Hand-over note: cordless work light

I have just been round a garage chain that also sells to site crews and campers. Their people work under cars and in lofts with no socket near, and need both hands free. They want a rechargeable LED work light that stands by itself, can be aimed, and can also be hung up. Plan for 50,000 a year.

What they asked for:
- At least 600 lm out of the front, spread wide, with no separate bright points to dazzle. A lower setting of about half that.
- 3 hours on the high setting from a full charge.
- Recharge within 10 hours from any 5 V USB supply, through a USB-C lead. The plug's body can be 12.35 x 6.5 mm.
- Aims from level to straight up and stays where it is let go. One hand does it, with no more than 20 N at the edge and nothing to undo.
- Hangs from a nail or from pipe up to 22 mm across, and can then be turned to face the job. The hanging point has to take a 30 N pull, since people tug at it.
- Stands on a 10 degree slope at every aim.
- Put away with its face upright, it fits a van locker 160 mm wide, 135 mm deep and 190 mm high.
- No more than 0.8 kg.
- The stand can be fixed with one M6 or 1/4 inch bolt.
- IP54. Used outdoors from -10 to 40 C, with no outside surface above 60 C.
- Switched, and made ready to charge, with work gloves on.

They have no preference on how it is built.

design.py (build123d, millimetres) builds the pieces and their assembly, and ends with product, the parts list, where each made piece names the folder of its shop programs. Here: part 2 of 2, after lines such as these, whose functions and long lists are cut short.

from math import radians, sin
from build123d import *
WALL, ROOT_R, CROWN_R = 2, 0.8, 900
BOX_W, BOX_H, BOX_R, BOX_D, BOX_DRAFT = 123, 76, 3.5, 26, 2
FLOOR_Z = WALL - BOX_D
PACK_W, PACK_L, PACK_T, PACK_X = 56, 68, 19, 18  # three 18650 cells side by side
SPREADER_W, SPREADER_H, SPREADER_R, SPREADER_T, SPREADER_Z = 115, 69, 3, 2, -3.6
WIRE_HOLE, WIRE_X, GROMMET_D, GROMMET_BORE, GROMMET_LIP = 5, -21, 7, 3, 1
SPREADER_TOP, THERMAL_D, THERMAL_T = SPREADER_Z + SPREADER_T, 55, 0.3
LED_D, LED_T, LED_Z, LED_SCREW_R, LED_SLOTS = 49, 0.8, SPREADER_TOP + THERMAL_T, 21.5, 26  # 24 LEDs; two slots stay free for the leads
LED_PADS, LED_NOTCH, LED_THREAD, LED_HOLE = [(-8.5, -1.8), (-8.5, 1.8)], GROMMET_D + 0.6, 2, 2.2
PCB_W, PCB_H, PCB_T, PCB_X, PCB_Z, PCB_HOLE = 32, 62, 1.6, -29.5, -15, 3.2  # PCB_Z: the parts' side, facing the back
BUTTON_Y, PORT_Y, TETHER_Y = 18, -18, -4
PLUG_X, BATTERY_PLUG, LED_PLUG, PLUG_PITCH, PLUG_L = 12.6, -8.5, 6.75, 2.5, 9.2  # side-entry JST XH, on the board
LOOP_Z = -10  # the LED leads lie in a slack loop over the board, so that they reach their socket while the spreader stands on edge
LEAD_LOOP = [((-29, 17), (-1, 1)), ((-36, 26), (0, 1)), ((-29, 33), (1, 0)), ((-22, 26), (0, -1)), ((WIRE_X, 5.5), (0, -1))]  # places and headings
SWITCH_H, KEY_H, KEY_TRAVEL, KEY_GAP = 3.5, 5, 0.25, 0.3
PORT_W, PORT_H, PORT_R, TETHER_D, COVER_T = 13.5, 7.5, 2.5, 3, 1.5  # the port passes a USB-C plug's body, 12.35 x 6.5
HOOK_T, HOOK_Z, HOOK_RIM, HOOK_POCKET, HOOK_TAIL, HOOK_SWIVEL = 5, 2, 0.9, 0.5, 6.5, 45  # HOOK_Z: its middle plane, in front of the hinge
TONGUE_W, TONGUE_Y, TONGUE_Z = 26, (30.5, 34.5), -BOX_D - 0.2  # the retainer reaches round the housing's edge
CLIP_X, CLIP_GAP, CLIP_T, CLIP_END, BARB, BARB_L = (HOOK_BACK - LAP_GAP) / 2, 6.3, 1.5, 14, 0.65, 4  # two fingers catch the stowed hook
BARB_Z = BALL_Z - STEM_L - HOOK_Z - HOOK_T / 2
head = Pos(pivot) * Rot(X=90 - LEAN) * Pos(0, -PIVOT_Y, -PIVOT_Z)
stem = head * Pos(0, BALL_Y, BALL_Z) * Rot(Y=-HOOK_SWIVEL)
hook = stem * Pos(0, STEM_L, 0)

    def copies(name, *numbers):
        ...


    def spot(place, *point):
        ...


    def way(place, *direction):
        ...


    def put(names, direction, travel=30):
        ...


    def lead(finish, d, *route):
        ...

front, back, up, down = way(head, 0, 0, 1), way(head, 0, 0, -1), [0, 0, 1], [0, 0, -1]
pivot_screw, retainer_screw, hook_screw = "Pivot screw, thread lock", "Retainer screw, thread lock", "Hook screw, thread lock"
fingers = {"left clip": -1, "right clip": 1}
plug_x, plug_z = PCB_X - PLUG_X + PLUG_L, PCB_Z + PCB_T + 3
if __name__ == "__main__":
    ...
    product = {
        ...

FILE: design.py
        "stops": [{"joint": "tilt", "at": -30, "between": ["Frame-1", "Bracket-1"]}, {"joint": "tilt", "at": 150, "between": ["Hook retainer-1", "Bracket-1"]},
                  {"joint": "fold", "at": 0, "between": ["Hook-1", "Hook stem-1"]}, {"joint": "fold", "at": 90, "between": ["Hook-1", "Hook retainer-1"]}],
        "limbs": [{"name": "cover", "of": "Port cover-1", "box": [[-PORT_W, -PORT_W, -3 * WALL], [PORT_W, PORT_H, 2 * WALL]],
                   "at": spot(head, PCB_X, PORT_Y + PORT_H, -BOX_D - COVER_T / 2), "axis": [1, 0, 0], "range": [0, 110]},  # the tether bends along its length
                  *({"name": name, "of": "Hook retainer-1", "axis": way(head, 0, 0, side), "range": [0, 4],
                     "box": [[CLIP_X + CLIP_GAP * min(side, 0), 0, -2 * BOX_D], [CLIP_X + CLIP_GAP * max(side, 0), TONGUE_Y[0] - 0.1, -BOX_D]],
                     "at": spot(head, CLIP_X + side * (CLIP_GAP + CLIP_T) / 2, TONGUE_Y[0], BARB_Z + HOOK_T / 2)} for name, side in fingers.items())],
        "followers": [{"joint": name, "between": [name, "Hook-1"], "toward": -1} for name in fingers],
        "cables": [
            *(lead(colour, 1.4, ((PACK_X - PACK_W / 2 + 0.5, y, FLOOR_Z + PACK_T / 2 + 2.5), (-1, 0, 0.6)), ((-20, y, -8.5), (-1, 0, 0)),
                   ((plug_x, y, plug_z), (-1, 0, 0)))
              for colour, y in zip(("red rubber", "black rubber", "white rubber"), (BATTERY_PLUG + k * PLUG_PITCH for k in (-1, 0, 1)))),
            *(lead(colour, 1.4, ((plug_x, LED_PLUG + side * PLUG_PITCH / 2, plug_z), (1, 0, 0)),
                   *(((*at, LOOP_Z + 0.72 * side), (*heading, 0)) for at, heading in LEAD_LOOP),
                   *(((WIRE_X, 0.72 * side, z), (0, 0, 1)) for z in (SPREADER_Z - GROMMET_LIP, SPREADER_TOP + GROMMET_LIP)),
                   ((x, y, LED_Z + LED_T + 0.5), (1, 0, -0.3)))
              for colour, side, (x, y) in zip(("red rubber", "black rubber"), (-1, 1), LED_PADS)),
        ],
        "spec": {"volts": 3.7, "watts": 8, "ip": 54, "run_hours": 3, "size": [143, 118, 232], "grams": 732, "celsius": [-10, 40], "use": "outdoor",
                 "loads": [{"on": "Hook-1", "newtons": 30, "way": way(head, 0, 1, 0), "at": spot(hook, 20, 50.5, HOOK_Z)}]},  # four times the lamp's weight
        "order": [
            {"group": "head", "steps": [
                {"put": ["Housing-1"]}, put(["Port cover-1"], back), put(["Button boot-1"], front),
                {"group": "control", "steps": [{"put": ["Control board-1"]}, put(["Switch-1", "Switch key-1"], back)]}, put(["@control"], front),
                put(copies("Board screw", 1, 2, 3, 4), front), put(["Battery pack-1"], front), put(["Foam pad-1"], front),
                {"group": "spreader", "steps": [{"put": ["Heat spreader-1"]}, put(["Grommet-1"], front), put(["Thermal pad-1"], front),
                                                put(["LED board-1"], front), put(copies("LED screw", 1, 2, 3, 4), front)]},
                put(["@spreader"], front), put(copies("Spreader screw", 1, 2, 3, 4), front),
                {"group": "front", "steps": [
                    {"put": ["Frame-1"]}, put(["Reflector-1"], back), put(["Gasket-1"], back), put(["O-ring-1"], back), put(["Diffuser-1"], back)]},
                put(["@front"], front), put(copies("Case screw", 1, 2, 3, 4), back, 40), put(["Friction pad-1"], back, 40),
                {"group": "hanger", "steps": [
                    {"put": ["Hook retainer-1"]},  # the stem goes in with its pin along the slot
                    put(["Hook stem-1"], way(head, 0, -1, 0), 40) | {"turn": {"at": spot(stem, 0, 0, 0), "axis": way(head, 0, 1, 0), "angle": HOOK_SWIVEL - 90}},
                    *(put([f"{name}-1"], way(hook, -1, 0, 0)) for name in ("Friction ring", "Hook", "Hook washer", hook_screw))]},
                put(["@hanger"], back, 50), put(copies(retainer_screw, 1, 2), back, 40),
                put(["Friction washer-1"], [-1, 0, 0]), put(["Friction washer-2"], [1, 0, 0])]},
            {"put": ["Bracket-1"]},
            *(step for k in (1, 2) for step in (
                {"group": f"foot {k}", "steps": [{"put": [f"Foot-{k}"]}, put([f"Rivet nut-{k}"], up),
                                                 put([f"End cap-{2 * k - 1}"], [0, -1, 0]), put([f"End cap-{2 * k}"], [0, 1, 0])]},
                put([f"@foot {k}"], down))),
            *(put(copies(name, 1, 2), up) for name in ("Washer", "Spring washer", "Foot screw")),
            put(["@head"], up, 80),
            *(put([copy], [side, 0, 0]) for k, side in ((1, -1), (2, 1))
              for copy in (f"Pivot sleeve-{k}", f"Washer-{k + 2}", f"Spring washer-{k + 2}", f"{pivot_screw}-{k}")),
        ],

        "show": [{"move": {"button": KEY_TRAVEL}, "seconds": 0.3}, {"light": True, "seconds": 0.5}, {"move": {"button": 0}, "seconds": 0.3},
                 {"move": {"tilt": -28}, "seconds": 1}, {"move": {"tilt": 45}, "seconds": 1.2}, {"move": {"tilt": 0}, "seconds": 0.8},
                 {"move": {"swivel.turn": HOOK_SWIVEL}, "seconds": 0.6}, {"move": {"swivel.lean": 90}, "seconds": 0.8}, {"move": {"fold": 90}, "seconds": 0.8}],
    }
